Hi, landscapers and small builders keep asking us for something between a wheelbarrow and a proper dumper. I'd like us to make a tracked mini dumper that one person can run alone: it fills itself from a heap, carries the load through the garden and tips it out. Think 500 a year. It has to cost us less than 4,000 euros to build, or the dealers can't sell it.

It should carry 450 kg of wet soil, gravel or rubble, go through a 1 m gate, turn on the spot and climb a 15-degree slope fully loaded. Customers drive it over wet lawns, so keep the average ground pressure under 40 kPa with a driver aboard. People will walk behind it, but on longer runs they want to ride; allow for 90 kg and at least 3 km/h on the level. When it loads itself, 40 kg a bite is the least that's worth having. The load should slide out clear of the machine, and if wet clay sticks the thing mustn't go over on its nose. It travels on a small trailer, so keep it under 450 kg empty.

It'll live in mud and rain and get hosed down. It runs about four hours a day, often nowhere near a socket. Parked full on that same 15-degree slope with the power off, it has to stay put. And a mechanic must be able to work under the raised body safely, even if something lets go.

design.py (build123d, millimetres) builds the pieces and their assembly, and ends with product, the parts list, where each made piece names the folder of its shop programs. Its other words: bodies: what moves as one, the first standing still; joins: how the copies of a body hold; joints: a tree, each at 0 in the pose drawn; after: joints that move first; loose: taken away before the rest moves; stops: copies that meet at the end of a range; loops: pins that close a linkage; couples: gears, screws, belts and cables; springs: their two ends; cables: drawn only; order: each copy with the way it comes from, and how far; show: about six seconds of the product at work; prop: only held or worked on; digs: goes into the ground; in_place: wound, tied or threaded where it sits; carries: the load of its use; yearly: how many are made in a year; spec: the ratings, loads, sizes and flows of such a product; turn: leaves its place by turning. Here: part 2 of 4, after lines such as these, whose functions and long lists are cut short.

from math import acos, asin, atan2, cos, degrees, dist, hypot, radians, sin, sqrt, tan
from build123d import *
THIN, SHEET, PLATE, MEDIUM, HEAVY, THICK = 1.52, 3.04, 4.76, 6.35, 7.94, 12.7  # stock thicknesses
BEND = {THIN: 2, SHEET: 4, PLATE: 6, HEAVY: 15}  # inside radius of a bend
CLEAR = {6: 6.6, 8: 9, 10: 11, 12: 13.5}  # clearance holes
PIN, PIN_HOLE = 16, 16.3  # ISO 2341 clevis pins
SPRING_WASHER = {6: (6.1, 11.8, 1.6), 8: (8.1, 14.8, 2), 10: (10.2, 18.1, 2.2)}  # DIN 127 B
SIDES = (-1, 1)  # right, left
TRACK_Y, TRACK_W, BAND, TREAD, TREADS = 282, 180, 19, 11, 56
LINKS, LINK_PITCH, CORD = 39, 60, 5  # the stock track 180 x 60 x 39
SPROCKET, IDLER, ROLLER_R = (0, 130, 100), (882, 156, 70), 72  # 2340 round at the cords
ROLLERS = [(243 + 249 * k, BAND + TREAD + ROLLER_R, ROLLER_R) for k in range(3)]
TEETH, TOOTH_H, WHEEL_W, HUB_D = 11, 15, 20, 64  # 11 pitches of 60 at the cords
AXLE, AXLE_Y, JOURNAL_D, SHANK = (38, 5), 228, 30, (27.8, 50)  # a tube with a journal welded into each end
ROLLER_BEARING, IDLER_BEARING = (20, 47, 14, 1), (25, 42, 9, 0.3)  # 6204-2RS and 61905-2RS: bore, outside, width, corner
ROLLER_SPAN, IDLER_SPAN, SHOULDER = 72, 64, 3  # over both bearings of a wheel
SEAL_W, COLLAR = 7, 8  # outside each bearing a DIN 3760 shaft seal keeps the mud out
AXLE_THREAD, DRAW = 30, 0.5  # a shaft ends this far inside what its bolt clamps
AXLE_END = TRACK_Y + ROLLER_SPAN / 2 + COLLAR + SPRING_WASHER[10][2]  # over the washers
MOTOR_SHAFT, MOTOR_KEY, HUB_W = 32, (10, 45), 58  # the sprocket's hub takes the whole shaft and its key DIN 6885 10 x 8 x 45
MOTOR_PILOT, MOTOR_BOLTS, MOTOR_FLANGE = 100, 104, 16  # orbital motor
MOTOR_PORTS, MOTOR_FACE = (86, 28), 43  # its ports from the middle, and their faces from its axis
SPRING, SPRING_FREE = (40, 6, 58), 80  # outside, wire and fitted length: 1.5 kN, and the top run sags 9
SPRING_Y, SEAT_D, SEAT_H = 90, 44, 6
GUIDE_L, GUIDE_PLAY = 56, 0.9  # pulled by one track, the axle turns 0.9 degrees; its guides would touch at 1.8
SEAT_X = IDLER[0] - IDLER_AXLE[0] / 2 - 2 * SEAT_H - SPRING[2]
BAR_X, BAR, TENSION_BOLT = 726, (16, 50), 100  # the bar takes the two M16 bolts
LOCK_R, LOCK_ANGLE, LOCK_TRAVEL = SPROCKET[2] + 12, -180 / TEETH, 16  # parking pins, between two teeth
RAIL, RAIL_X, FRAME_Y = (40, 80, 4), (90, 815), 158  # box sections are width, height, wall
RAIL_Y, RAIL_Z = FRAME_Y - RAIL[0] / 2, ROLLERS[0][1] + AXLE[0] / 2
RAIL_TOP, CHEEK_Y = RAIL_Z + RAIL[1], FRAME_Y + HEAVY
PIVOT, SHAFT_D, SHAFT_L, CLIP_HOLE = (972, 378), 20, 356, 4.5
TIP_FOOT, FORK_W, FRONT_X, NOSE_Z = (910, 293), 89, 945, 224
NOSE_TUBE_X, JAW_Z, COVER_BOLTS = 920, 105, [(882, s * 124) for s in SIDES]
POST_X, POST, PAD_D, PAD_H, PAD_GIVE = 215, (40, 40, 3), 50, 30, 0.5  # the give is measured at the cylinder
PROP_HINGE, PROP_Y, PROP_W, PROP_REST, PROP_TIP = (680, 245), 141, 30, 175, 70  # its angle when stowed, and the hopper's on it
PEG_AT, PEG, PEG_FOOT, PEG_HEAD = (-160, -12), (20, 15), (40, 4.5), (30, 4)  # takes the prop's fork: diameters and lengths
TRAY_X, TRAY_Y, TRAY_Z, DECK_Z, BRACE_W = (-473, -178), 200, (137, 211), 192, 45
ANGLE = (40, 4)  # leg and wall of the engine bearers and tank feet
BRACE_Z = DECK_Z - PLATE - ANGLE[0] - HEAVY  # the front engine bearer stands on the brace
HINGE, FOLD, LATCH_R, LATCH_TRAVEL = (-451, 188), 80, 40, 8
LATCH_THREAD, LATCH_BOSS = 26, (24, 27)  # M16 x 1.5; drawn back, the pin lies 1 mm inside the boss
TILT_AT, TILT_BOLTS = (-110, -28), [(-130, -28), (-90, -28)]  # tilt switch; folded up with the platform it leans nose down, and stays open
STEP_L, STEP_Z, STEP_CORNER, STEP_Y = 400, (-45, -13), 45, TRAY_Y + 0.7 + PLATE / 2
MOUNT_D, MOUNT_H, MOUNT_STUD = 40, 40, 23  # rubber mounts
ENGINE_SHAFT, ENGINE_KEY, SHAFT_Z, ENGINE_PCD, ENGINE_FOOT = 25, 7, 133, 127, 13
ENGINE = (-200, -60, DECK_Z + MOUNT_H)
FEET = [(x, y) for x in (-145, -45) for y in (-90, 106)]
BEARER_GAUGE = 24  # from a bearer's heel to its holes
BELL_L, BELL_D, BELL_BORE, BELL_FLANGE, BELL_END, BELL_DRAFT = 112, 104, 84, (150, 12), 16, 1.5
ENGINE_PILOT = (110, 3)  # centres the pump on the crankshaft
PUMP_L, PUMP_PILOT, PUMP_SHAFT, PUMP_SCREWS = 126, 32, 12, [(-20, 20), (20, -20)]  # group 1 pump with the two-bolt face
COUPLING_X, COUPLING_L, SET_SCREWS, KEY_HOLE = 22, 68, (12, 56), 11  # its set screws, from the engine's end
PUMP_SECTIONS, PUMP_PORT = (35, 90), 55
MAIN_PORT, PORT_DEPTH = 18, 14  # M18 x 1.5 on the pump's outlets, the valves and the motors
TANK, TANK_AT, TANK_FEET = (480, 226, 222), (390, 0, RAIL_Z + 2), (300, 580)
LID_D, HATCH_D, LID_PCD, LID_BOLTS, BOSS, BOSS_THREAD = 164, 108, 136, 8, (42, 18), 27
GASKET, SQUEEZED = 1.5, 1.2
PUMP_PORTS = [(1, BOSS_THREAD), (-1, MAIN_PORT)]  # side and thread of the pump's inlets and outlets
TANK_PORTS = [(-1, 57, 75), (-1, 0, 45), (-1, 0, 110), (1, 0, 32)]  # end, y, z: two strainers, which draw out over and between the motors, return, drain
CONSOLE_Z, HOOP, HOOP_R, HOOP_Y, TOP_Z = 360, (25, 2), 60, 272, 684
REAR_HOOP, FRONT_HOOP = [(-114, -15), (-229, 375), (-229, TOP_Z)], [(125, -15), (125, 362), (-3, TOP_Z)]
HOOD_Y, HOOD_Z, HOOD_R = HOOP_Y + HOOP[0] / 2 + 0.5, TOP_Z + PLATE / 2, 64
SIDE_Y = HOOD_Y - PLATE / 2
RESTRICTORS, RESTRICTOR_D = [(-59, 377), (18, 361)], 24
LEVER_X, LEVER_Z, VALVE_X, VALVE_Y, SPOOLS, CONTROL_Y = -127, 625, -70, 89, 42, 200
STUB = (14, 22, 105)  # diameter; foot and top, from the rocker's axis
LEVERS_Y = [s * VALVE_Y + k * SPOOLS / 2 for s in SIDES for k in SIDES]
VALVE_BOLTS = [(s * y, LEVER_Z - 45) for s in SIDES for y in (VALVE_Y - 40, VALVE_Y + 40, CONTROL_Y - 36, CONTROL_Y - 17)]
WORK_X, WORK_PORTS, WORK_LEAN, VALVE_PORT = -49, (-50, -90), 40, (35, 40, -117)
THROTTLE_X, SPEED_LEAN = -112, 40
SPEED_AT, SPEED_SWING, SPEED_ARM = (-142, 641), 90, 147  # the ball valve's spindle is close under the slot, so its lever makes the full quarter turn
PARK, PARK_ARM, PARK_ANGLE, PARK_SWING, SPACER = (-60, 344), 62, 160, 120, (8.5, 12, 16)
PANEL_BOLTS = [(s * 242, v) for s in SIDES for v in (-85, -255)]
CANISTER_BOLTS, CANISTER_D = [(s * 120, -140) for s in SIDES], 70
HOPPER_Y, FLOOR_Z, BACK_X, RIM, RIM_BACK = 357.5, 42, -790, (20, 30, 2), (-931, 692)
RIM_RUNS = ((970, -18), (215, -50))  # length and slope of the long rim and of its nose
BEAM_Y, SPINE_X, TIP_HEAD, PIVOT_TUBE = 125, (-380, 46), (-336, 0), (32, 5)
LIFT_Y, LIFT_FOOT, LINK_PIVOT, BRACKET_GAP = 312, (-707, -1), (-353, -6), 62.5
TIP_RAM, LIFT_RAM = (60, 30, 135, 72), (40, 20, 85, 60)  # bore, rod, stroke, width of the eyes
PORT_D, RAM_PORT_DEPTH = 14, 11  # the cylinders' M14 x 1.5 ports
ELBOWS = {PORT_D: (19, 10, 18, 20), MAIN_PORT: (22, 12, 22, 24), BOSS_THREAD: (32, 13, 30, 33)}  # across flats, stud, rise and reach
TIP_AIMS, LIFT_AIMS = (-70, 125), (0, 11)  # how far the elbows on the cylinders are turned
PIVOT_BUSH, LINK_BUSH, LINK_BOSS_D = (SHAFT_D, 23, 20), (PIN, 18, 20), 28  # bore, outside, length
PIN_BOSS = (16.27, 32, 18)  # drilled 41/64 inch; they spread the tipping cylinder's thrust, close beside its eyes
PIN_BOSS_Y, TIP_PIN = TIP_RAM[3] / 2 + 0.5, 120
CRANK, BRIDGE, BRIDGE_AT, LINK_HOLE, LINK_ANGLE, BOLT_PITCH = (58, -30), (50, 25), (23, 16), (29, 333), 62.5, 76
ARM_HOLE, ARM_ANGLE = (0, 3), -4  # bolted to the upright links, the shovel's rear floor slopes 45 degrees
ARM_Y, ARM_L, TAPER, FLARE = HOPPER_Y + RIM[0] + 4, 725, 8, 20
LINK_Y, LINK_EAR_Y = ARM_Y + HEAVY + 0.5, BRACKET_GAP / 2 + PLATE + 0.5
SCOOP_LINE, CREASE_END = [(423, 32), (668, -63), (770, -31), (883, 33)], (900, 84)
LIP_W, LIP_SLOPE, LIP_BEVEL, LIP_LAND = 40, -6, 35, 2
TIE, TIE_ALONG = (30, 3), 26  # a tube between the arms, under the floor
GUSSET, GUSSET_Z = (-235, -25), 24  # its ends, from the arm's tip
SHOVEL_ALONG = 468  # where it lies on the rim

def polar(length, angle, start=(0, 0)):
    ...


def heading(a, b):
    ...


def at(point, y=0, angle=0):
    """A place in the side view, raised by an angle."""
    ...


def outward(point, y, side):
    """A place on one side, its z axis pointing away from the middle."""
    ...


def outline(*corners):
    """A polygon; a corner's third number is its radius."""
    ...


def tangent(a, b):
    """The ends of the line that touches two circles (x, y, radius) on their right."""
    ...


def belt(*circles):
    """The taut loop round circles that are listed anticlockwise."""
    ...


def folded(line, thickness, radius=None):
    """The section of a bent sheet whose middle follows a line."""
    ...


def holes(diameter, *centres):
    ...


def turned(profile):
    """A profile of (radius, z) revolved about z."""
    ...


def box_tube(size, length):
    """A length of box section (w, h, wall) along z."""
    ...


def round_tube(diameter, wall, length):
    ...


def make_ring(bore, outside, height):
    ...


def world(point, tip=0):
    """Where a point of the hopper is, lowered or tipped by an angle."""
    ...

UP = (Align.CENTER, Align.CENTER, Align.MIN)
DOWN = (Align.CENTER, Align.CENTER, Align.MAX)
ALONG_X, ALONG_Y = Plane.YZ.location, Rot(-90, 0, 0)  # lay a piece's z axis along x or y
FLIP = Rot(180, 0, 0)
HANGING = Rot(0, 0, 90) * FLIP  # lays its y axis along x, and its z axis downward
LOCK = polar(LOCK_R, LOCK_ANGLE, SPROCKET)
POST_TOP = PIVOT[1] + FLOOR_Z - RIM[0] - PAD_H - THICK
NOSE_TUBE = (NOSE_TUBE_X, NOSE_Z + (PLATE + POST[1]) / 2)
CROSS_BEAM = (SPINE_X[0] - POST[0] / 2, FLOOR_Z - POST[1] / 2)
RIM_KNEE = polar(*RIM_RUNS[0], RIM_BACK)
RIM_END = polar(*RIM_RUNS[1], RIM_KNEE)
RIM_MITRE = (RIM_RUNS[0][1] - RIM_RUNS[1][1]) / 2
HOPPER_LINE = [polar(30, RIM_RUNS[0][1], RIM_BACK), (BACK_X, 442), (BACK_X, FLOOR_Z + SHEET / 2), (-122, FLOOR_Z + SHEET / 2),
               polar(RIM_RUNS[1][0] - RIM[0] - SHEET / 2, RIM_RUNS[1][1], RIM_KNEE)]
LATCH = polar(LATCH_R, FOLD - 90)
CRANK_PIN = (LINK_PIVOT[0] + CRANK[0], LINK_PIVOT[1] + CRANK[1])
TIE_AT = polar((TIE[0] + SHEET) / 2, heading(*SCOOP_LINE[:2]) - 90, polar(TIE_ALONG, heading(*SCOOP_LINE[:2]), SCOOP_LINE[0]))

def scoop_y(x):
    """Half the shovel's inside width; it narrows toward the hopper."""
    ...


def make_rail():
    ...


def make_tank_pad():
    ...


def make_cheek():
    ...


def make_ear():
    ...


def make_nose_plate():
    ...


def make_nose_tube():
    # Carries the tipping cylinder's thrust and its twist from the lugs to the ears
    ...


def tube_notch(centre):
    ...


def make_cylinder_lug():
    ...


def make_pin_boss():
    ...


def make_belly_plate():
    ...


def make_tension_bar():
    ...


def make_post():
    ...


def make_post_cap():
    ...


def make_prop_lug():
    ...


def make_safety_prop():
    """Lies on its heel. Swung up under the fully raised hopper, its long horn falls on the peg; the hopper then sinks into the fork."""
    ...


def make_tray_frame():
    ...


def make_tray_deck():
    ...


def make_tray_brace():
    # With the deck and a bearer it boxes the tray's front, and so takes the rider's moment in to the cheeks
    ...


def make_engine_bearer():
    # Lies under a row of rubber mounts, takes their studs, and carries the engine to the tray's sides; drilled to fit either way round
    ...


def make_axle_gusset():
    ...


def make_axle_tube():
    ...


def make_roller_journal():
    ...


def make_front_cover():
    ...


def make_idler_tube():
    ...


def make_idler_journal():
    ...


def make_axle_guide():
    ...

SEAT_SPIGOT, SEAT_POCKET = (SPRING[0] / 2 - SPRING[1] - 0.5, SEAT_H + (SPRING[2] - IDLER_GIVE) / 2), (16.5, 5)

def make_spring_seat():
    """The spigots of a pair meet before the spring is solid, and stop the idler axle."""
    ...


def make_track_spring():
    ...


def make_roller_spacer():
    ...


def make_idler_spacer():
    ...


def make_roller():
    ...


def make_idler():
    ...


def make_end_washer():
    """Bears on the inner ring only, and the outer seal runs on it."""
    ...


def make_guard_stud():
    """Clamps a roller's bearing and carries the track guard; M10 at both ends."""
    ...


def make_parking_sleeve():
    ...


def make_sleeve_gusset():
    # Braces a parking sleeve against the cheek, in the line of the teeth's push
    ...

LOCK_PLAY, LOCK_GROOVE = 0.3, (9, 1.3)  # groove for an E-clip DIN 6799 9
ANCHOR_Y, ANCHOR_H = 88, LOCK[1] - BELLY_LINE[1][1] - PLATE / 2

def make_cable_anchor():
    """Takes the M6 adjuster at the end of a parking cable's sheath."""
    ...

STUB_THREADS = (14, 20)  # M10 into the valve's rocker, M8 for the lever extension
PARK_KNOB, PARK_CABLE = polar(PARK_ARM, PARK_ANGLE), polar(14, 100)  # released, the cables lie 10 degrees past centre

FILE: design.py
def make_hopper_side():
    with BuildPart() as side:
        with BuildSketch(Plane.XZ):
            add(outline(polar(22, RIM_RUNS[0][1], RIM_BACK), (BACK_X - 4, 441), (BACK_X - 4, FLOOR_Z - 2, 5), (-120, FLOOR_Z - 2), RIM_END, RIM_KNEE))
        extrude(amount=SHEET / 2, both=True)
    return side.part


def mitred_rim(length, mitre):
    """Measured along its top from the mitred end."""
    with BuildPart() as rim:
        with Locations((0, -RIM[1] / 2, -RIM[1])):
            add(box_tube(RIM, length + RIM[1]))
        split(bisect_by=Plane.XY.rotated((mitre, 0, 0)))
    return rim.part

def make_long_rim():
    return mitred_rim(RIM_RUNS[0][0], -RIM_MITRE)


def make_nose_rim():
    return mitred_rim(RIM_RUNS[1][0], -RIM_MITRE)


def make_cross_rim():
    return box_tube(RIM, 2 * (HOPPER_Y - SHEET))


RIB_Y = LIFT_Y - BRACKET_GAP / 2 - PLATE


def make_floor_rib():
    return box_tube(RIM, 2 * RIB_Y)


def make_cross_beam():
    # Passes the tipping cylinder's lift from the spine to the beams, and carries the inner cylinder brackets
    return box_tube(POST, 2 * RIB_Y)


def make_hopper_beam():
    rear = POST_X - PIVOT[0] + RIM[1] / 2
    heel, slope = FLOOR_Z - RIM[0], heading(*HOPPER_LINE[3:])  # its rear end is flush with the floor rib, over the pad
    horn = polar(RIM[1] + 6, slope + 180, HOPPER_LINE[4])  # ends under the front rim
    tip = polar(RIM[0], slope - 90, horn)
    with BuildPart() as beam:
        with BuildSketch(Plane.XZ):
            with BuildLine():
                Polyline((0, -36), (TIP_HEAD[0] - 30, -30), (rear + 25, 10), (rear + 15, heel), (rear, heel), (rear, HOPPER_LINE[3][1]), HOPPER_LINE[3], horn, tip)
                RadiusArc(tip, (36, 30), -300)
                Line((36, 30), (36, 0))
                RadiusArc((36, 0), (0, -36), 36)
            make_face()
            add(folded(HOPPER_LINE, SHEET), mode=Mode.SUBTRACT)
            holes(PIVOT_TUBE[0] + 0.3, (0, 0))
            tube_notch(CROSS_BEAM)
            holes(28, TIP_HEAD)  # lets the cylinder's pin through
        extrude(amount=HEAVY / 2, both=True)
    return beam.part


def make_spine():
    """A channel under the floor, from the tipping cylinder's pin to the pivot."""
    y, top, (rear, front) = (FORK_W - PLATE) / 2, FLOOR_Z - PLATE / 2, SPINE_X
    with BuildPart() as spine:
        with BuildSketch(Plane.YZ.offset(rear)):
            add(folded([(-y, -28), (-y, top), (y, top), (y, -28)], PLATE))
        extrude(amount=front - rear)
        with BuildSketch(Plane.XZ):
            add(outline((rear, -28, 15), (16, -28, 10), (front, -6, 5), (front, FLOOR_Z), (rear, FLOOR_Z)))
            holes(PIVOT_TUBE[0] + 0.3, (0, 0))
            holes(PIN_BOSS[1] + 0.3, TIP_HEAD)
        extrude(amount=FORK_W, both=True, mode=Mode.INTERSECT)
    return spine.part


TUBE_Y, BUSH_SEAT = FRAME_Y - 1, PIVOT_BUSH[2] + 2


def make_pivot_tube():
    with BuildPart() as tube:
        add(round_tube(*PIVOT_TUBE, 2 * TUBE_Y))
        with Locations(Pos(Z=TUBE_Y), FLIP * Pos(Z=TUBE_Y)):
            Hole(PIVOT_BUSH[1] / 2, BUSH_SEAT)  # H7, reamed after welding
    return tube.part


def make_prop_peg():
    neck, head = PEG_FOOT[1] + PEG[1], PEG_FOOT[1] + PEG[1] + PEG_HEAD[1]
    return turned([(0, 0), (PEG_FOOT[0] / 2, 0), (PEG_FOOT[0] / 2, PEG_FOOT[1]), (PEG[0] / 2, PEG_FOOT[1]), (PEG[0] / 2, neck),
                   (PEG_HEAD[0] / 2, neck), (PEG_HEAD[0] / 2, head), (0, head)])


CLIP_Y = CHEEK_Y + 5.3


def make_pivot_shaft():
    with BuildPart() as shaft:
        Cylinder(SHAFT_D / 2, SHAFT_L)
        chamfer(shaft.edges().filter_by(GeomType.CIRCLE), 1.5)
        with Locations(*[Pos(Z=s * CLIP_Y) * ALONG_X for s in SIDES]):
            Hole(CLIP_HOLE / 2)
    return shaft.part


def make_cylinder_bracket():
    rear, front, low = LIFT_FOOT[0] - 52, LINK_PIVOT[0] + 20, -86
    with BuildPart() as bracket:
        with BuildSketch(Plane.XZ):
            add(belt((rear, FLOOR_Z, 0), (rear + 5, low + 44, 5), (rear + 38, low + 5, 5), (front - 104, low + 5, 5), (*LINK_PIVOT, 20), (front, FLOOR_Z, 0)))
            holes(PIN_HOLE, LIFT_FOOT)
            holes(LINK_BOSS_D + 0.3, LINK_PIVOT)
        extrude(amount=PLATE / 2, both=True)
    return bracket.part


def make_link_boss():
    return make_ring(LINK_BUSH[1], LINK_BOSS_D, LINK_BUSH[2])  # H7, reamed in line after welding


# ---- Shovel links

def make_link_plate():
    front, foot = BRIDGE_AT[0] + BRIDGE[0], BRIDGE_AT[1]
    with BuildPart() as plate:
        with BuildSketch(Plane.XZ):
            add(outline((-10, foot, 2), (front, foot, 2), (front, 317, 15), (120, 394, 25), (48, 442, 30), (-10, 346, 30)))
            holes(CLEAR[12], LINK_HOLE, polar(BOLT_PITCH, LINK_ANGLE, LINK_HOLE))
        extrude(amount=HEAVY / 2, both=True)
    return plate.part


def make_link_ear():
    with BuildPart() as ear:
        with BuildSketch(Plane.XZ):
            add(belt((0, 0, 20), (*CRANK, 20), (BRIDGE_AT[0] + BRIDGE[0], BRIDGE_AT[1], 0)))
            with Locations(BRIDGE_AT):
                Rectangle(*BRIDGE, align=Align.MIN, mode=Mode.SUBTRACT)
            holes(PIN_HOLE, (0, 0), CRANK)
        extrude(amount=HEAVY / 2, both=True)
    return ear.part


BRIDGE_L = LINK_Y - LIFT_Y + LINK_EAR_Y + HEAVY + 6


def make_link_bridge():
    with BuildPart() as bridge:
        Box(*BRIDGE, BRIDGE_L, align=DOWN)
    return bridge.part


# ---- Shovel

def make_shovel_arm():
    with BuildPart() as arm:
        with BuildSketch(Plane.XZ):
            add(outline((-23, -41, 12), (590, -54, 30), (ARM_L, 22), (ARM_L, 40), (-23, 40, 12)))
            holes(CLEAR[12], ARM_HOLE, polar(BOLT_PITCH, ARM_ANGLE, ARM_HOLE))
        extrude(amount=HEAVY / 2, both=True)
    return arm.part


def scoop_plan(rear, front):
    return outline((rear, -scoop_y(rear)), (front, -scoop_y(front)), (front, scoop_y(front)), (rear, scoop_y(rear)))


def make_shovel_floor():
    with BuildPart() as floor:
        with BuildSketch(Plane.XZ):
            add(folded(SCOOP_LINE, SHEET))
        extrude(amount=2 * ARM_Y, both=True)
        with BuildSketch():
            add(scoop_plan(0, 2 * ARM_L))
        extrude(amount=ARM_L, both=True, mode=Mode.INTERSECT)
    return floor.part


def on_side(x, z):
    """A point of the shovel's side view, in the plane of a side wall."""
    return (x - SCOOP_LINE[0][0]) / cos(radians(TAPER)), z - SCOOP_LINE[0][1]


CREASE, CREASE_SLOPE = hypot(*on_side(*CREASE_END)), heading((0, 0), on_side(*CREASE_END))


def make_left_shovel_side():
    """The crease lies along x; the wing above it leans inward."""
    corners = [on_side(*point) for point in (*SCOOP_LINE[1:], polar(LIP_W * 0.6, LIP_SLOPE, SCOOP_LINE[-1]))]
    root, start = 4, 8  # half the width of the crease, and where it leaves the floor
    with BuildPart() as wall:
        with BuildSketch(Plane.YZ.offset(start)):
            add(folded([(0, -root), (0, 0), polar(root, 90 + FLARE)], SHEET))
        extrude(amount=CREASE - start)
        with BuildSketch(Plane.XZ):
            add(outline((start, -root), *[polar(hypot(*p), heading((0, 0), p) - CREASE_SLOPE) for p in corners], (CREASE, -root)))
        with BuildSketch(Plane.XZ.rotated((FLARE, 0, 0))):
            add(outline((start, root), (CREASE, root), (CREASE - 8, 56, 10), (352, 130, 10), (85, 55, 10)))
        extrude(amount=SHEET / 2, both=True)
    return wall.part


def make_right_shovel_side():
    return mirror(make_left_shovel_side(), Plane.XZ)


LIP_Y = scoop_y(SCOOP_LINE[-1][0])


def lip_blank():
    with BuildPart() as strip:
        Box(LIP_W, 2 * LIP_Y, HEAVY, align=(Align.MIN, Align.CENTER, Align.MIN))
    return strip.part


def make_shovel_lip():
    with BuildPart() as lip:
        add(lip_blank())
        with Locations(at((LIP_W, LIP_LAND), 0, -LIP_BEVEL)):
            Box(2 * LIP_W, 3 * LIP_Y, LIP_W, align=UP, mode=Mode.SUBTRACT)  # cutting edge
    return lip.part


def make_arm_gusset():
    # Fills the wedge between an arm and the tapering side wall, and gives both a long seam
    with BuildPart() as gusset:
        with BuildSketch():
            add(outline(*[(x, x * tan(radians(TAPER))) for x in GUSSET], *[(x, 0) for x in GUSSET[::-1]]))
        extrude(amount=SHEET / 2, both=True)
    return gusset.part


def make_shovel_tie():
    return round_tube(*TIE, 2 * ARM_Y)

# ---- Bought units

def make_track():
    """Rubber track with steel links; the sprocket's teeth enter the pockets between the links."""
    def loop(grow):
        return belt(*[(x, z, r + grow) for x, z, r in (SPROCKET, ROLLERS[0], ROLLERS[2], IDLER)])

    def round_track(grow, count, phase):
        face = loop(grow)
        path = Wire(face.outer_wire().edges())
        first = path.param_at_point((SPROCKET[0], SPROCKET[1] + SPROCKET[2] + grow, 0))
        spots = [(first + (k + phase) / count) % 1 for k in range(count)]
        return [Location(tuple(path @ u)[:2], heading((0, 0), tuple(path % u))) for u in spots]

    with BuildPart() as track:
        with BuildSketch():
            add(loop(BAND))
            add(loop(0), mode=Mode.SUBTRACT)
        extrude(amount=TRACK_W / 2, both=True)
        for side in SIDES:
            with BuildSketch(Plane.XY.offset(side * 10)):  # two staggered rows of tread blocks
                with Locations(*round_track(BAND, TREADS, 0.4 + side / 4)):
                    add(outline((-16, 3), (-11, -TREAD), (11, -TREAD), (16, 3)))
            extrude(amount=side * (TRACK_W / 2 - 12))
            with BuildSketch(Plane.XY.offset(side * (WHEEL_W / 2 + 3))):  # guide lugs
                with Locations(*round_track(CORD, LINKS, 0.5 - TEETH / 4)):
                    add(outline((-17, 2), (17, 2), (10, 26), (-10, 26)))
            extrude(amount=side * 22)
        with BuildSketch():
            with Locations(*round_track(CORD, LINKS, -TEETH / 4)):
                add(outline((-16, 9), (-11, -12), (11, -12), (16, 9)))
        extrude(amount=WHEEL_W / 2 + 2, both=True, mode=Mode.SUBTRACT)
    return track.part


def make_motor():
    """Orbital motor; the flange's inner face is z = 0."""
    with BuildPart() as motor:
        with BuildSketch():
            RectangleRounded(MOTOR_BOLTS + 28, MOTOR_BOLTS + 28, 14)
            with GridLocations(MOTOR_BOLTS, MOTOR_BOLTS, 2, 2):
                Circle(CLEAR[12] / 2, mode=Mode.SUBTRACT)
        extrude(amount=MOTOR_FLANGE)
        Cylinder(MOTOR_PILOT / 2, 12, align=DOWN)
        Cylinder(MOTOR_PILOT / 2 - 4, 150, align=DOWN)
        Cylinder(42, 70, align=UP)
        with Locations((0, 0, 40)):
            Cylinder(20.1, 30, align=UP, mode=Mode.SUBTRACT)
        with Locations(*[Pos(MOTOR_FACE, 0, y - CHEEK_Y) * ALONG_X for y in MOTOR_PORTS]):
            Cylinder(15, 5, align=UP, mode=Mode.SUBTRACT)  # spot face
            Cylinder(MAIN_PORT / 2, PORT_DEPTH, align=DOWN, mode=Mode.SUBTRACT)
    return motor.part


def keyed_shaft(diameter, key, length, collar, key_length=None):
    """A unit's shaft with its parallel key, from its shoulder at z = 0."""
    with BuildPart() as shaft:
        Cylinder(diameter / 2, length, align=UP)
        Cylinder(diameter / 2 + 4, collar, align=DOWN)
        with Locations((diameter / 2, 0, length / 2)):
            Box(key * 0.6, key, key_length or length - 8)
    return shaft.part


def make_motor_shaft():
    with BuildPart() as shaft:
        add(keyed_shaft(MOTOR_SHAFT, MOTOR_KEY[0], HUB_W - DRAW, TRACK_Y - HUB_W / 2 - CHEEK_Y - 40.5, MOTOR_KEY[1]))
        with Locations((0, 0, HUB_W)):
            Hole(4, 24)
    return shaft.part

def make_engine():
    # Crankcase, cylinder and silencer, with the feet on z = 0 and the shaft's flange on x = 0
    with BuildPart() as engine:
        with BuildSketch(Plane.YZ.offset(-8)):
            add(outline((-68, ENGINE_FOOT), (85, ENGINE_FOOT), (85, 240, 20), (-88, 240, 35), (-88, 80, 25), (-68, 55, 10)))
        extrude(amount=-140)
        with BuildSketch():
            add(outline((-162, -104, 8), (-28, -104, 8), (-28, 120, 8), (-162, 120, 8)))
            holes(CLEAR[8], *FEET)
        extrude(amount=ENGINE_FOOT)
        with Locations(*[(x, -70, 165) for x in (-14, -32, -140)]):
            Box(7, 54, 160)  # flanges of the side cover and of the shroud
        with Locations(*[(-86, -80, z) for z in (95, 135, 212)]):
            Box(104, 28, 6)  # ribs
        with Locations(*[Pos(-23, -95, z) * ALONG_X for z in (100, 160, 220)]):
            Cylinder(8, 36)  # bolt bosses
        with Locations((-80, -88, 178)):
            Box(56, 14, 46)  # blank for a starter motor
        with Locations(outward((-92, 112), 60, -1), outward((-120, 180), 60, -1)):
            Cylinder(11, 42, align=UP)  # oil sensor, governor
        with Locations(outward((-95, 45), 55, -1) * Rot(-25, 0, 0)):
            Cylinder(14, 45, align=UP)  # oil filler
        with Locations(*[(x, s * 50, 235) for x in (-35, -125) for s in SIDES]):
            Box(22, 30, 33, align=UP)  # tank brackets
        with Locations(Location((-78, 0, SHAFT_Z), (-65, 0, 0))):
            Cylinder(48, 190, align=UP)
            with Locations(*[(0, 0, 110 + 10 * k) for k in range(8)]):
                Box(124, 118, 3)  # cooling fins
            with Locations((0, 0, 190)):
                Box(112, 104, 45, align=UP)  # head
                Cylinder(46, 72, align=UP)  # valve cover
        with Locations((-60, 205, 250)):
            Cylinder(18, 70, align=UP)
        with Locations((-55, 212, 372)):
            Box(125, 145, 116)  # silencer
        fillet(engine.faces().sort_by(Axis.Z)[-1].edges(), 15)
        with Locations(Pos(0, 0, SHAFT_Z) * ALONG_X):
            Cylinder(BELL_FLANGE[0] / 2, 10, align=DOWN)
            Cylinder(ENGINE_PILOT[0] / 2 - 0.03, ENGINE_PILOT[1] - 0.5, align=UP)
            Cylinder(ENGINE_SHAFT / 2 + 4.1, 60, mode=Mode.SUBTRACT)
            with PolarLocations(ENGINE_PCD / 2, 4, 45):
                Hole(4, 20)
    return engine.part


def make_engine_covers():
    with BuildPart() as covers:
        with BuildSketch(Plane.YZ.offset(-148)):
            add(belt((0, SHAFT_Z + 8, 122), (165, 215, 48)))  # fan shroud
        extrude(amount=-84)
        fillet(covers.faces().sort_by(Axis.X)[0].edges(), 14)
        with Locations(Location((-232, 0, SHAFT_Z + 8), (0, -90, 0))):
            Cone(98, 86, 42, align=UP)  # recoil starter
            with PolarLocations(56, 14):
                with Locations((0, 0, 42)):
                    Box(36, 9, 10, mode=Mode.SUBTRACT)
        with Locations(Location((-262, -88, 228), (0, -90, 0)) * Rot(-20, 0, 0)):
            Cylinder(11, 64)
        with Locations((-250, -72, 212)):
            Box(30, 36, 40)  # rope guide
        with Locations(Location((-291, -100, 245), (0, 6, 0))):
            Box(20, 20, 74)  # pull handle
        with Locations((-180, -92, 222)):
            Box(40, 36, 72)  # switch panel
        with Locations(outward((-182, 209), 105, -1), outward((-178, 246), 100, -1)):
            Cylinder(11, 20, align=UP)  # stop switch, oil alert
        with Locations((-195, 180, 255)):
            Box(50, 50, 70, align=UP)  # carburettor
        with Locations((-200, 215, 378)):
            Box(140, 150, 118)  # air cleaner
        fillet(covers.faces().sort_by(Axis.Z)[-1].edges(), 22)
    return covers.part


def make_fuel_tank():
    with BuildPart() as tank:
        with BuildSketch(Plane.XY.offset(350)) as seam:
            with Locations((-128, 0)):
                RectangleRounded(264, 256, 28)
        extrude(seam.sketch, amount=78, taper=5)
        extrude(seam.sketch, amount=-82, taper=12)
        fillet(tank.faces().sort_by(Axis.Z)[-1].edges(), 16)
        with BuildSketch(Plane.XY.offset(348)):
            with Locations((-128, 0)):
                RectangleRounded(276, 268, 34)
        extrude(amount=4)
        with Locations((-70, -10, 428)):
            Cylinder(36, 16, align=UP)  # filler cap
    return tank.part


ENGINE_END, PUMP_END = (ENGINE_SHAFT, ENGINE_KEY, 36), (PUMP_SHAFT, 4, 24)  # diameter, key and length in the coupling


def make_engine_shaft():
    return keyed_shaft(*ENGINE_END, COUPLING_X + 29.5)


def make_pump_shaft():
    return keyed_shaft(*PUMP_END, BELL_L - COUPLING_X - COUPLING_L + 19.5)


def make_coupling():
    with BuildPart() as coupling:
        Cylinder(27.5, COUPLING_L, align=UP)
        for end, (diameter, key, depth) in ((Location(), ENGINE_END), (Location((0, 0, COUPLING_L), (180, 0, 0)), PUMP_END)):
            with Locations(end):
                Cylinder(diameter / 2, depth, align=UP, mode=Mode.SUBTRACT)
                Box(diameter / 2 + key * 0.35, key, depth, align=(Align.MIN, Align.CENTER, Align.MIN), mode=Mode.SUBTRACT)
        with Locations(*[Pos(0, 27.5, z) * ALONG_Y for z in SET_SCREWS]):
            add(make_nut(0, 4, 5).moved(FLIP), mode=Mode.SUBTRACT)  # the set screws' sockets
    return coupling.part


def make_pump():
    with BuildPart() as pump:
        with BuildSketch():
            RectangleRounded(78, 78, 14)
            holes(CLEAR[8], *PUMP_SCREWS)
        extrude(amount=PUMP_L)
        Cylinder(PUMP_PILOT / 2 - 0.05, 5, align=DOWN)
        Cylinder(PUMP_SHAFT / 2 + 4.1, 40, mode=Mode.SUBTRACT)
        for side, d in PUMP_PORTS:
            with Locations(*[Pos(side * PUMP_PORT, 0, z) * Rot(0, 90 * side, 0) for z in PUMP_SECTIONS]):
                Cylinder(d / 2 + 5, 20, align=DOWN)
                Cylinder(d / 2, PORT_DEPTH, align=DOWN, mode=Mode.SUBTRACT)
    return pump.part


def make_valve():
    """Two-spool valve; the origin is on the axis of its rockers."""
    face = VALVE_X - LEVER_X
    with BuildPart() as valve:
        with Locations((face - 45, 0, -22)):
            Box(90, 116, 95, align=DOWN)
        with GridLocations(0, SPOOLS, 1, 2):
            Box(34, 32, 46)  # lever boxes
            with Locations((0, 0, -117)):
                Cylinder(15, 30, align=DOWN)  # caps of the centring springs
            with Locations(*[Pos(WORK_X, 0, z) * ALONG_X for z in WORK_PORTS]):
                Cylinder(14, 16, align=UP)  # ports
                Cylinder(MAIN_PORT / 2, PORT_DEPTH, align=UP, mode=Mode.SUBTRACT)
            with Locations((0, 0, 12)):
                Box(40, 17, 50, mode=Mode.SUBTRACT)
            Cylinder(4.05, 32, rotation=(90, 0, 0), mode=Mode.SUBTRACT)
        with Locations(*[(VALVE_PORT[0], k * VALVE_PORT[1], VALVE_PORT[2]) for k in (-1, 0, 1)]):
            Cylinder(11, 16, align=DOWN)  # pressure, tank and carry-over ports
        with Locations(*[Pos(face, y - VALVE_Y, z - LEVER_Z) * ALONG_X for y, z in VALVE_BOLTS[4:6]]):
            Hole(4, 16)
    return valve.part


SOCKET = STUB_THREADS[0] + 2  # depth of the tapped hole that takes a lever


def make_valve_rocker(thread=10):
    with BuildPart() as rocker:
        Cylinder(10, 16, rotation=(90, 0, 0))
        Cylinder(4, 30, rotation=(90, 0, 0))
        with Locations((0, 0, STUB[1])):
            Box(16, 16, STUB[1], align=DOWN)
            Hole(thread / 2, SOCKET)
    return rocker.part


def control_body(face, spindle=(0, 0)):
    """The housing of a lever that turns about y, beside y = 0, and is bolted to a face ahead of it."""
    back, top = spindle[0] - 28, spindle[1] + 24
    with BuildPart() as body:
        with BuildSketch(Plane.XZ.offset(8.2)):
            add(outline((back, -60, 10), (face, -60), (face, top), (back, top, 24)))
            holes(12.1, spindle)
        extrude(amount=36)
        with Locations(*[Pos(face, y - CONTROL_Y, z - LEVER_Z) * ALONG_X for y, z in VALVE_BOLTS[6:]]):
            Hole(4, 16)
    return body.part


def make_throttle():
    return control_body(VALVE_X - THROTTLE_X)


def make_speed_valve():
    return mirror(control_body(VALVE_X - LEVER_X, (SPEED_AT[0] - LEVER_X, SPEED_AT[1] - LEVER_Z)), Plane.XZ)


def control_spindle(side):
    with BuildPart() as spindle:
        add(make_valve_rocker(8))
        Cylinder(6, 30, rotation=(90 * side, 0, 0), align=UP)
    return spindle.part


def make_throttle_lever():
    foot = STUB[1] - STUB_THREADS[0]
    return turned([(0, foot), (4, foot), (4, 74), (7, 74), (7, 108), (15, 112), (15, 124), (23, 126), (23, 138), (14, 140), (14, 156), (12, 158), (0, 158)])


def make_speed_lever():
    with BuildPart() as lever:
        with Locations((0, 0, SPEED_ARM)):
            Cylinder(4, SPEED_ARM - STUB[1] + STUB_THREADS[0], align=DOWN)
            Sphere(9, rotation=(0, 90, 0))
    return lever.part


def make_restrictor():
    """One-way flow restrictor; its neck and knob pass through the wall at z = 0."""
    with BuildPart() as valve:
        Box(32, 76, 32, align=DOWN)
        Cylinder(RESTRICTOR_D / 2, 16, align=UP)
        Cylinder(RESTRICTOR_D / 2 - 0.5, 40, align=UP)
        chamfer(valve.faces().sort_by(Axis.Z)[-1].edges(), 2)
    return valve.part


def make_canister():
    with BuildPart() as canister:
        with Locations(Pos(Z=CANISTER_D / 2 + 6) * ALONG_X):
            Cylinder(CANISTER_D / 2 - 3, 330)
            with Locations((0, 0, 150)):
                Cylinder(CANISTER_D / 2, 40)  # screw cap
        with Locations(*[(x, 0) for x, _ in CANISTER_BOLTS]):
            Box(24, 30, 16, align=UP)
            Cylinder(3, 16, align=UP, mode=Mode.SUBTRACT)
    return canister.part


def ram_eye(width):
    with BuildPart() as eye:
        Cylinder(16, width, rotation=(90, 0, 0))
    return eye.part


def ram_ports(ram, reach=0):
    """The faces of the cap's and the rod's port, one at each end of the bore, or points below them."""
    return [(x, 0, -ram[0] / 2 - 16 - reach) for x in (48, 72 + ram[2])]


def ram_barrel(ram, closed):
    """Double-acting cylinder: the foot's pin is the origin, the rod points to +x, the ports down."""
    bore, rod, stroke, width = ram
    front = closed - 36
    with BuildPart() as barrel:
        add(ram_eye(width))
        with Locations(ALONG_X):
            add(turned([(0, 10), (14, 10), (14, 22), (bore / 2 + 5, 26), (bore / 2 + 5, front), (rod / 2 + 0.05, front), (rod / 2 + 0.05, 70 + stroke),
                        (bore / 2, 70 + stroke), (bore / 2, 40), (0, 40)]))
        with Locations(*ram_ports(ram)):
            Cylinder(11, 14, align=UP)
            Cylinder(PORT_D / 2, RAM_PORT_DEPTH, align=UP, mode=Mode.SUBTRACT)
        Cylinder(PIN / 2 + 0.1, width, rotation=(90, 0, 0), mode=Mode.SUBTRACT)
    return barrel.part


def ram_rod(ram, closed):
    """Its origin is the pin in its eye."""
    bore, rod, _, width = ram
    with BuildPart() as piston:
        add(ram_eye(width))
        with Locations(ALONG_X):
            add(turned([(0, 40 - closed), (bore / 2 - 0.05, 40 - closed), (bore / 2 - 0.05, 70 - closed), (rod / 2, 70 - closed), (rod / 2, -9), (0, -9)]))
        Cylinder(PIN / 2 + 0.1, width, rotation=(90, 0, 0), mode=Mode.SUBTRACT)
    return piston.part


def make_elbow(d):
    """An adjustable elbow union on a port at z = 0; the hose leaves it along x."""
    flats, stud, rise, reach = ELBOWS[d]
    with BuildPart() as elbow:
        add(make_nut(0, flats, 7))
        with Locations((0, 0, rise)):
            Box(d + 1, d + 1, d + 1)
            with Locations(ALONG_X):
                Cylinder(d / 2, reach, align=UP)
                Cylinder(d / 4, reach, align=UP, mode=Mode.SUBTRACT)
        with Locations((0, 0, -stud)):
            Cylinder(d / 2, stud + rise - d / 2, align=UP)
            Cylinder(d / 4 + 0.5, stud + rise + d / 3, align=UP, mode=Mode.SUBTRACT)
    return elbow.part


def make_latch():
    with BuildPart() as body:
        Cylinder(8, LATCH_THREAD, align=DOWN)
        add(make_nut(0, 19, 8))
        Hole(5.05)
    return body.part


def make_latch_pin():
    with BuildPart() as pin:
        Cylinder(5, LATCH_THREAD + LATCH_TRAVEL, align=DOWN)
        Cylinder(5, 15, align=UP)
        with Locations((0, -15, 12)):
            Torus(15, 1.5)  # pull ring
    return pin.part


def make_tilt_switch():
    """Its lead to the engine's stop wire isn't drawn."""
    with BuildPart() as switch:
        Box(60, 28, 25, align=UP)
        with Locations(*[(x - TILT_AT[0], 0) for x, _ in TILT_BOLTS]):
            Cylinder(3, 14, align=UP, mode=Mode.SUBTRACT)
    return switch.part


def make_tank_fitting(tail, strainer=0):
    """An M27 x 2 plug with a sealing face; it may carry a hose tail or a knob, and a strainer."""
    with BuildPart() as fitting:
        with BuildSketch():
            RegularPolygon(16, 6, major_radius=False)
        extrude(amount=10)
        Cylinder(BOSS_THREAD / 2, 14, align=DOWN)
        Cylinder(11, 10 + tail, align=UP)
        Cylinder(11, 14 + strainer, align=DOWN)
    return fitting.part


def make_mount_plate(diameter, thread, stud):
    with BuildPart() as plate:
        Cylinder(diameter / 2 - 0.3, 2, align=UP)
        Cylinder(thread / 2, stud, align=DOWN)
    return plate.part


def make_top_plate():
    return mirror(make_mount_plate(MOUNT_D, 8, MOUNT_STUD), Plane.XY.offset(MOUNT_H / 2))


def make_rubber(diameter, height):
    """It is bonded to a plate that stands on z = 0."""
    with BuildPart() as rubber:
        with Locations((0, 0, 2)):
            Cylinder(diameter / 2, height, align=UP)
    return rubber.part


# ---- Standard parts

HEXAGON = {6: (10, 4), 8: (13, 5.3), 10: (16, 6.4), 12: (18, 7.5), 16: (24, 10)}  # ISO 4017: across flats, head
LOCK_NUT = {6: (5.2, 7), 8: (6.8, 9.2), 10: (8.4, 11.4), 12: (10.8, 14.4)}  # ISO 7040: hexagon, overall


def make_nut(d, flats, height):
    with BuildPart() as nut:
        with BuildSketch():
            RegularPolygon(flats / 2, 6, major_radius=False)
            if d:
                holes(d, (0, 0))
        extrude(amount=height)
    return nut.part


def make_lock_nut(d):
    with BuildPart() as nut:
        add(make_nut(d, HEXAGON[d][0], LOCK_NUT[d][0]))
        Cylinder(HEXAGON[d][0] * 0.45, LOCK_NUT[d][1], align=UP)
        Hole(d / 2)
    return nut.part


def make_bolt(d, length):
    with BuildPart() as bolt:
        add(make_nut(0, *HEXAGON[d]))
        Cylinder(d / 2, length, align=DOWN)
    return bolt.part


def make_inner_ring(bearing, outside):
    with BuildPart() as ring:
        add(make_ring(bearing[0], outside, bearing[2]))
        fillet(ring.edges().filter_by(GeomType.CIRCLE).group_by(SortBy.RADIUS)[0], bearing[3])
    return ring.part


def make_seal(bore, outside, width):
    """A shaft seal or a wiper: its open side is z = 0."""
    r, rim, wall = bore / 2, outside / 2, (outside - bore) / 7
    return turned([(r, 2), (r + wall, 0.5), (r + 2 * wall, 0.5), (r + 2 * wall, width - 2), (rim - wall, width - 2), (rim - wall, 0), (rim, 0), (rim, width), (r + wall, width)])


def make_wrapped_bush(bore, outside, length):
    return make_ring(bore + 0.05, outside, length)  # as pressed in


def make_cable_adjuster():
    with BuildPart() as adjuster:
        add(make_bolt(6, 25))
        Hole(1.7)
    return adjuster.part


def make_spring_washer(d):
    with BuildPart() as washer:
        add(make_ring(*SPRING_WASHER[d]))
        with Locations(Location((0, 0, 1), (30, 0, 0))):
            Box(d, 0.5, 8, align=(Align.MIN, Align.CENTER, Align.CENTER), mode=Mode.SUBTRACT)
    return washer.part


def make_cap_screw(length):
    with BuildPart() as screw:
        Cylinder(6.5, 8, align=UP)
        Cylinder(4, length, align=DOWN)
        with Locations((0, 0, 3.6)):
            add(make_nut(0, 6, 5), mode=Mode.SUBTRACT)
    return screw.part


def make_clevis_pin(length):
    with BuildPart() as pin:
        Cylinder(PIN / 2, length, align=DOWN)
        Cylinder(12.5, 4.5, align=UP)
        chamfer(pin.edges().group_by(Axis.Z)[0] + pin.edges().group_by(Axis.Z)[-1], 1.5)
        with Locations(Pos(Z=6 - length) * ALONG_X):
            Hole(2)
    return pin.part


def make_r_clip(wire, pin, length):
    grip, loop, bend, y = (pin + wire) / 2 + 0.05, 2.4 * wire, 2 * wire, 3.2 * wire
    x = sqrt((grip + bend) ** 2 - y ** 2)
    back = -x - sqrt((bend + loop) ** 2 - (y - loop) ** 2)
    f, g, tip = loop / (loop + bend), grip / (grip + bend), length + back - loop - wire / 2
    with BuildPart() as clip:
        with BuildLine() as path:
            leg = Line((tip, 0), (back, 0))
            for point in ((back + f * (-x - back), loop + f * (y - loop)), (-g * x, g * y), (g * x, g * y), (x + 0.77 * bend, y - 0.64 * bend)):
                leg = TangentArc(leg @ 1, point, tangent=leg % 1)
        with BuildSketch(Plane.YZ.offset(tip)):
            Circle(wire / 2)
        sweep(path=path.line)
    return clip.part


def make_split_pin():
    """ISO 1234 4 x 25: its eye stands on z = 0, and its legs are opened behind the clevis pin."""
    d, eye_width, eye_height, opened = 3.6, 7.1, 8, 60
    gap = d / 100
    r, h = (eye_width - d) / 2 + gap, eye_height - eye_width / 2
    foot = (h * h + gap * gap - r * r) / (2 * (r - gap))
    x, z = (foot + gap) * r / (foot + r), foot * h / (foot + r)
    with BuildPart() as pin:
        for side, length in ((1, 29), (-1, 25)):
            with BuildSketch() as wire:
                Circle(d / 2)
                with Locations((side * (gap - d), 0)):
                    Rectangle(2 * d, 2 * d, mode=Mode.SUBTRACT)
            knee = polar(d, 90 + side * (90 + opened), (side * (gap + d), -PIN))
            with BuildLine(Plane.XZ) as leg:
                Line((side * gap, 0), (side * gap, -PIN))
                TangentArc((side * gap, -PIN), knee, tangent=(0, -1))
                Line(knee, polar(length - PIN - d * radians(opened), side * opened - 90, knee))
            sweep(wire.sketch, path=leg.line)
        with BuildLine(Plane.XZ) as eye:
            arc = TangentArc((-gap, 0), (-x, z), tangent=(0, 1))
            for end in ((x, z), (gap, 0)):
                arc = TangentArc(arc @ 1, end, tangent=arc % 1)
        sweep(wire.sketch, path=eye.line)
    return pin.part


def make_e_clip():
    with BuildPart() as clip:
        add(make_ring(LOCK_GROOVE[0], 18.5, 1.1))
        Box(10, 7.6, 4, align=(Align.MIN, Align.CENTER, Align.CENTER), mode=Mode.SUBTRACT)
    return clip.part


def make_ball_knob():
    with BuildPart() as knob:
        with Locations((0, 0, 10)):
            Sphere(12.5)
        split(bisect_by=Plane.XY)
        Cylinder(4, 16, align=UP, mode=Mode.SUBTRACT)
    return knob.part


# ---- Where the sub-assemblies stand

def bend_circle(a, corner, b):
    """The outside of the shovel floor's bend at a corner."""
    half = (heading(corner, b) - heading(a, corner)) / 2
    return *polar((BEND[SHEET] + SHEET / 2) / cos(radians(half)), heading(a, corner) + half + 90, corner), BEND[SHEET] + SHEET


HOPPER, CONSOLE, STEP = at(PIVOT), Pos(Z=CONSOLE_Z), at(HINGE, 0, -FOLD)
LINK = HOPPER * at(LINK_PIVOT)
DRIVE = Pos(*ENGINE) * Pos(Z=SHAFT_Z) * ALONG_X
SPEED, THROTTLE = CONSOLE * at(SPEED_AT, -CONTROL_Y, SPEED_LEAN), CONSOLE * at((THROTTLE_X, LEVER_Z), CONTROL_Y)
OIL = Pos(*TANK_AT)
LID = OIL * Pos(Z=TANK[2] - SHEET + HEAVY + SQUEEZED)
RESTS = tangent((*TIE_AT, TIE[0] / 2), bend_circle(*SCOOP_LINE[:3]))  # the shovel lies on its tie and on its floor's bend

SHOVEL = HOPPER * at(polar(SHOVEL_ALONG, RIM_RUNS[0][1], RIM_BACK), 0, RIM_RUNS[0][1]) * at(RESTS[0], 0, heading(*RESTS)).inverse()
TIP_LEAN, LIFT_LEAN = heading(TIP_FOOT, world(TIP_HEAD)), heading(LIFT_FOOT, CRANK_PIN)
PANELS = [CONSOLE * at(REAR_HOOP[2]) * Rot(0, 0, 180) * ALONG_X, CONSOLE * at(FRONT_HOOP[2], 0, heading(*FRONT_HOOP[1:]) - 90) * ALONG_X]
PORTS = [OIL * Pos(end * (TANK[0] / 2 - SHEET), y, z) * Rot(0, 90 * end, 0) for end, y, z in TANK_PORTS] + [LID * Pos(Z=PLATE)]
ROLLER_HUBS = [outward(wheel, TRACK_Y, s) for s in SIDES for wheel in ROLLERS]
IDLER_HUBS, DRIVE_HUBS = [outward(IDLER, TRACK_Y, s) for s in SIDES], [outward(SPROCKET, TRACK_Y, s) for s in SIDES]
LOCKS = [outward(LOCK, CHEEK_Y, s) for s in SIDES]
MOUNTS = [Pos(ENGINE[0] + x, ENGINE[1] + y, DECK_Z) for x, y in FEET]
TENSIONERS = [at((SEAT_X, IDLER[1]), s * SPRING_Y) * ALONG_X for s in SIDES]
TIP_GRIP = 2 * (PIN_BOSS_Y + PIN_BOSS[2])
TIP_PINS = [outward(TIP_FOOT, TIP_GRIP / 2, -1), HOPPER * outward(TIP_HEAD, TIP_GRIP / 2, -1) * Rot(0, 0, 180)]
LONG_PINS = [HOPPER * outward(point, LIFT_Y + LINK_EAR_Y + HEAVY, s) * Rot(0, 0, 180) for point in (LINK_PIVOT, CRANK_PIN) for s in SIDES]
LINK_BOSSES = [LINK * Pos(Y=s * LIFT_Y) * outward((0, 0), BRACKET_GAP / 2 + PLATE, s * k) * FLIP for s in SIDES for k in SIDES]
PROP_PIN = outward(PROP_HINGE, PROP_Y + THICK / 2 + 0.5 + MEDIUM, 1)
TIP_BARREL, LIFT_BARRELS = at(TIP_FOOT, 0, TIP_LEAN) * FLIP, [HOPPER * at(LIFT_FOOT, s * LIFT_Y, LIFT_LEAN) for s in SIDES]
SHORT_PINS = [HOPPER * outward(LIFT_FOOT, LIFT_Y + BRACKET_GAP / 2 + PLATE, s) for s in SIDES]

ANCHORS = [Pos(LOCK[0], s * ANCHOR_Y, LOCK[1] - ANCHOR_H) * Rot(90, 0, 0) for s in SIDES]
ANCHORS += [CONSOLE * Pos(PARK[0] + s * 13, HOOD_Y - PLATE, PARK[1] - 140) * Rot(0, 0, 180) for s in SIDES]
ADJUSTERS = [anchor * Pos(Y=ANCHOR_H) * turn for anchor, turn in zip(ANCHORS, (FLIP, Location(), FLIP, FLIP))]  # z points to the sheath
PARK_Y = SIDE_Y - PLATE - 0.6  # middle of the parking lever, behind its wave washer
ANCHOR_PIN_AT = CONSOLE * at(PARK) * outward(PARK_CABLE, PARK_Y - PLATE / 2, 1) * FLIP
PUMP = DRIVE * Pos(Z=BELL_L)
# Elbow unions, each turned toward its hose
INLETS, OUTLETS = [[PUMP * Pos(s * PUMP_PORT, 0, z) * Rot(0, 90 * s, 0) * Rot(0, 0, -90 * s) for z in PUMP_SECTIONS] for s, _ in PUMP_PORTS]
RETURN = PORTS[2] * Pos(Z=BOSS[1])
MOTOR_ELBOWS = [at(SPROCKET, s * y) * Pos(X=MOTOR_FACE) * ALONG_X * Rot(0, 0, 90) for s in SIDES for y in MOTOR_PORTS]
WORK = [CONSOLE * at((LEVER_X + WORK_X, LEVER_Z + z), y) * Rot(0, -90, 0) * Rot(0, 0, 180 - k * lean)
        for y, k in zip(LEVERS_Y, 2 * SIDES) for z, lean in zip(WORK_PORTS, (WORK_LEAN, 0))]
TIP_ELBOWS = [TIP_BARREL * Pos(face) * FLIP * Rot(0, 0, aim) for face, aim in zip(ram_ports(TIP_RAM), TIP_AIMS)]
LIFT_ELBOWS = [[barrel * Pos(face) * FLIP * Rot(0, 0, 180 + s * aim) for barrel, s in zip(LIFT_BARRELS, SIDES)] for face, aim in zip(ram_ports(LIFT_RAM), LIFT_AIMS)]

if __name__ == "__main__":
    def copies(piece, places):
        return [place * piece for place in places]

    def pair(piece, y, frame=Location()):
        return copies(piece, [frame * Pos(Y=s * y) for s in SIDES])

    def bearing_places(hubs, bearing, span):
        return [hub * Pos(Z=z) for hub in hubs for z in (-span / 2, span / 2 - bearing[2])]

    def seal_places(hubs, span):
        return [hub * turn * Pos(Z=span / 2) for hub in hubs for turn in (FLIP, Location())]

    def wall_rim(end, before, side):
        return HOPPER * at(end, side * (SHEET - HOPPER_Y), heading(before, end)) * Pos(-RIM[1] / 2 - (side < 0) * 4, 0, -side * (RIM[0] + SHEET) / 2) * Rot(-90 * side, 0, 0) * Rot(0, 0, 90)

    m6, m6_long, m8, m8_long = make_bolt(6, 12), make_bolt(6, 16), make_bolt(8, 16), make_bolt(8, 20)
    nut6, nut8, nut10, nut12 = [make_lock_nut(d) for d in (6, 8, 10, 12)]
    washer8, washer10, mount_plate = make_spring_washer(8), make_spring_washer(10), make_mount_plate(MOUNT_D, 8, MOUNT_STUD)
    over6, over8, over10 = [Pos(Z=SPRING_WASHER[d][2]) for d in (6, 8, 10)]
    roller_seats, idler_seats = bearing_places(ROLLER_HUBS, ROLLER_BEARING, ROLLER_SPAN), bearing_places(IDLER_HUBS, IDLER_BEARING, IDLER_SPAN)
    axle_ends = [hub * Pos(Z=ROLLER_SPAN / 2) for hub in ROLLER_HUBS] + [hub * Pos(Z=IDLER_SPAN / 2) for hub in IDLER_HUBS]
    sprocket_ends = [hub * Pos(Z=HUB_W / 2 + PLATE) for hub in DRIVE_HUBS]
    tank_pads = [Pos(x, s * RAIL_Y, RAIL_TOP) for s in SIDES for x in TANK_FEET]
    tank_bolts = [pad * Pos(Z=THICK + ANGLE[1]) for pad in tank_pads]
    flange_screws = [DRIVE * spot * Pos(Z=BELL_FLANGE[1]) for spot in PolarLocations(ENGINE_PCD / 2, 4, 45)]
    pump_screws = [DRIVE * Pos(x, y, BELL_L + PUMP_L) for x, y in PUMP_SCREWS]
    studs = [outward(wheel, AXLE_END, s) for s in SIDES for wheel in ROLLERS[::2]]
    pads = [Pos(POST_X, s * RAIL_Y, POST_TOP + THICK) for s in SIDES]
    rockers = [CONSOLE * at((LEVER_X, LEVER_Z), y) for y in LEVERS_Y]
    valve_bolts = [CONSOLE * Pos(VALVE_X + PLATE, y, z) * ALONG_X for y, z in VALVE_BOLTS]
    guard_bolts = [panel * Pos(*spot, MEDIUM / 2 + THIN) for panel in PANELS for spot in PANEL_BOLTS]
    latch = STEP * outward(LATCH, STEP_Y - PLATE / 2 + LATCH_BOSS[1], -1)
    clipped = [(TIP_PINS, TIP_PIN), (LONG_PINS[2:], 100), (SHORT_PINS, 80), ([PROP_PIN * Rot(0, 0, 180)], 35)]
    scoop_sides = [SHOVEL * at(SCOOP_LINE[0], s * scoop_y(SCOOP_LINE[0][0])) * Rot(0, 0, s * TAPER) * at((0, 0), s * SHEET / 2, CREASE_SLOPE) for s in SIDES]

    assembly = Compound(children=[
        *copies(make_axle_tube(), [at(wheel) * ALONG_Y for wheel in ROLLERS]),  # Axle tube
        *copies(make_roller_journal(), ROLLER_HUBS),  # Roller journal
        *copies(make_rail(), [Pos(RAIL_X[0], s * RAIL_Y, RAIL_Z + RAIL[1] / 2) * ALONG_X for s in SIDES]),  # Rail
        *pair(make_cheek(), FRAME_Y + HEAVY / 2),  # Cheek
        *pair(make_ear(), FRAME_Y + HEAVY / 2),  # Ear
        *copies(make_axle_gusset(), [Pos(wheel[0], s * y, RAIL_Z) * Rot(0, 0, 90 - 90 * s) for s in SIDES for wheel, y in zip(ROLLERS, (FRAME_Y, FRAME_Y, CHEEK_Y))]),  # Axle gusset
        make_nose_plate(),  # Nose plate-1
        *pair(make_cylinder_lug(), (FORK_W - HEAVY) / 2),  # Cylinder lug
        *copies(make_pin_boss(), [outward(pin, PIN_BOSS_Y, s) for pin in (TIP_FOOT, world(TIP_HEAD)) for s in SIDES]),  # Pin boss
        at(NOSE_TUBE, -FRAME_Y) * ALONG_Y * make_nose_tube(),  # Nose tube-1
        make_belly_plate(),  # Belly plate-1
        at((BAR_X, IDLER[1])) * ALONG_X * make_tension_bar(),  # Tension bar-1
        *pair(make_post(), RAIL_Y, at((POST_X, RAIL_TOP))),  # Post
        *pair(make_post_cap(), RAIL_Y, at((POST_X, POST_TOP))),  # Post cap
        *copies(make_tank_pad(), tank_pads),  # Tank pad
        *pair(make_prop_lug(), (THICK + MEDIUM) / 2 + 0.5, at(PROP_HINGE, PROP_Y)),  # Prop lug
        at(PROP_HINGE, PROP_Y) * make_safety_prop(),  # Safety prop-1
        PROP_PIN * make_clevis_pin(35),  # Prop pin-1
        at(HINGE) * make_tray_frame(),  # Tray frame-1
        at((TRAY_X[1] - HEAVY, BRACE_Z)) * make_tray_brace(),  # Tray brace-1
        at((ENGINE[0], DECK_Z)) * make_tray_deck(),  # Tray deck-1
        *copies(make_engine_bearer(), [at((ENGINE[0] + x, DECK_Z - PLATE)) * Rot(0, 0, turn) * Pos(X=-BEARER_GAUGE) * HANGING for (x, _), turn in zip(FEET[::2], (0, 180))]),  # Engine bearer
        *copies(make_parking_sleeve(), LOCKS),  # Parking sleeve
        *copies(make_sleeve_gusset(), [at(LOCK, s * CHEEK_Y, LOCK_ANGLE + 90) * Rot(90 - 90 * s, 0, 0) for s in SIDES]),  # Sleeve gusset
        *copies(make_cable_anchor(), ANCHORS),  # Cable anchor
        *copies(make_cable_adjuster(), [place * Pos(Z=MEDIUM / 2 + 11) for place in ADJUSTERS]),  # Cable adjuster
        *copies(make_nut(6, 10, 5.2), [place * Pos(Z=MEDIUM / 2) for place in ADJUSTERS]),  # Adjuster nut
        *copies(make_mount_plate(PAD_D, 10, 28), pads),  # Pad stud
        *copies(make_rubber(PAD_D, PAD_H - 2), pads),  # Pad
        at((COVER_BOLTS[0][0], NOSE_Z - PLATE / 2)) * make_front_cover(),  # Front cover-1
        *copies(m8_long, [Pos(x, y, NOSE_Z - PLATE / 2 - SHEET) * FLIP for x, y in COVER_BOLTS]),  # Cover bolt
        *copies(nut8, [Pos(x, y, NOSE_Z + PLATE / 2) for x, y in COVER_BOLTS]),  # Cover nut

        at(IDLER) * ALONG_Y * make_idler_tube(),  # Idler tube-1
        *copies(make_idler_journal(), IDLER_HUBS),  # Idler journal
        *pair(make_axle_guide(), FRAME_Y - HEAVY / 2 - GUIDE_PLAY, at(IDLER)),  # Axle guide
        *copies(make_spring_seat(), TENSIONERS + [place * Pos(Z=2 * SEAT_H + SPRING[2]) * FLIP for place in TENSIONERS]),  # Spring seat
        *copies(make_track_spring(), [place * Pos(Z=SEAT_H) for place in TENSIONERS]),  # Track spring
        *copies(make_bolt(16, TENSION_BOLT), [place * Pos(Z=SEAT_POCKET[1] - TENSION_BOLT) * FLIP for place in TENSIONERS]),  # Tension bolt
        *copies(make_nut(16, 24, 8), [place * Pos(Z=BAR_X - BAR[0] / 2 - SEAT_X) * FLIP for place in TENSIONERS]),  # Tension nut
        *copies(make_roller(), ROLLER_HUBS),  # Roller
        *copies(make_inner_ring(ROLLER_BEARING, 28.6), roller_seats),  # Roller bearing inner ring
        *copies(make_ring(28.8, *ROLLER_BEARING[1:3]), roller_seats),  # Roller bearing outer ring
        *copies(make_roller_spacer(), [seat * Pos(Z=ROLLER_BEARING[2]) for seat in roller_seats[::2]]),  # Roller spacer
        *copies(make_seal(JOURNAL_D, ROLLER_BEARING[1], SEAL_W), seal_places(ROLLER_HUBS, ROLLER_SPAN)),  # Roller seal
        *copies(make_idler(), IDLER_HUBS),  # Idler
        *copies(make_inner_ring(IDLER_BEARING, 31), idler_seats),  # Idler bearing inner ring
        *copies(make_ring(31.2, *IDLER_BEARING[1:3]), idler_seats),  # Idler bearing outer ring
        *copies(make_idler_spacer(), [seat * Pos(Z=IDLER_BEARING[2]) for seat in idler_seats[::2]]),  # Idler spacer
        *copies(make_seal(JOURNAL_D, IDLER_BEARING[1], SEAL_W), seal_places(IDLER_HUBS, IDLER_SPAN)),  # Idler seal
        *copies(make_end_washer(), axle_ends),  # End washer
        *copies(washer10, [end * Pos(Z=COLLAR) for end in axle_ends]),  # Axle lock washer
        *copies(make_bolt(10, 30), [end * Pos(Z=COLLAR) * over10 for end in axle_ends[1:6:3] + axle_ends[6:]]),  # Axle bolt
        *copies(make_guard_stud(), studs),  # Guard stud
        *copies(make_motor(), [outward(SPROCKET, CHEEK_Y, s) for s in SIDES]),  # Motor
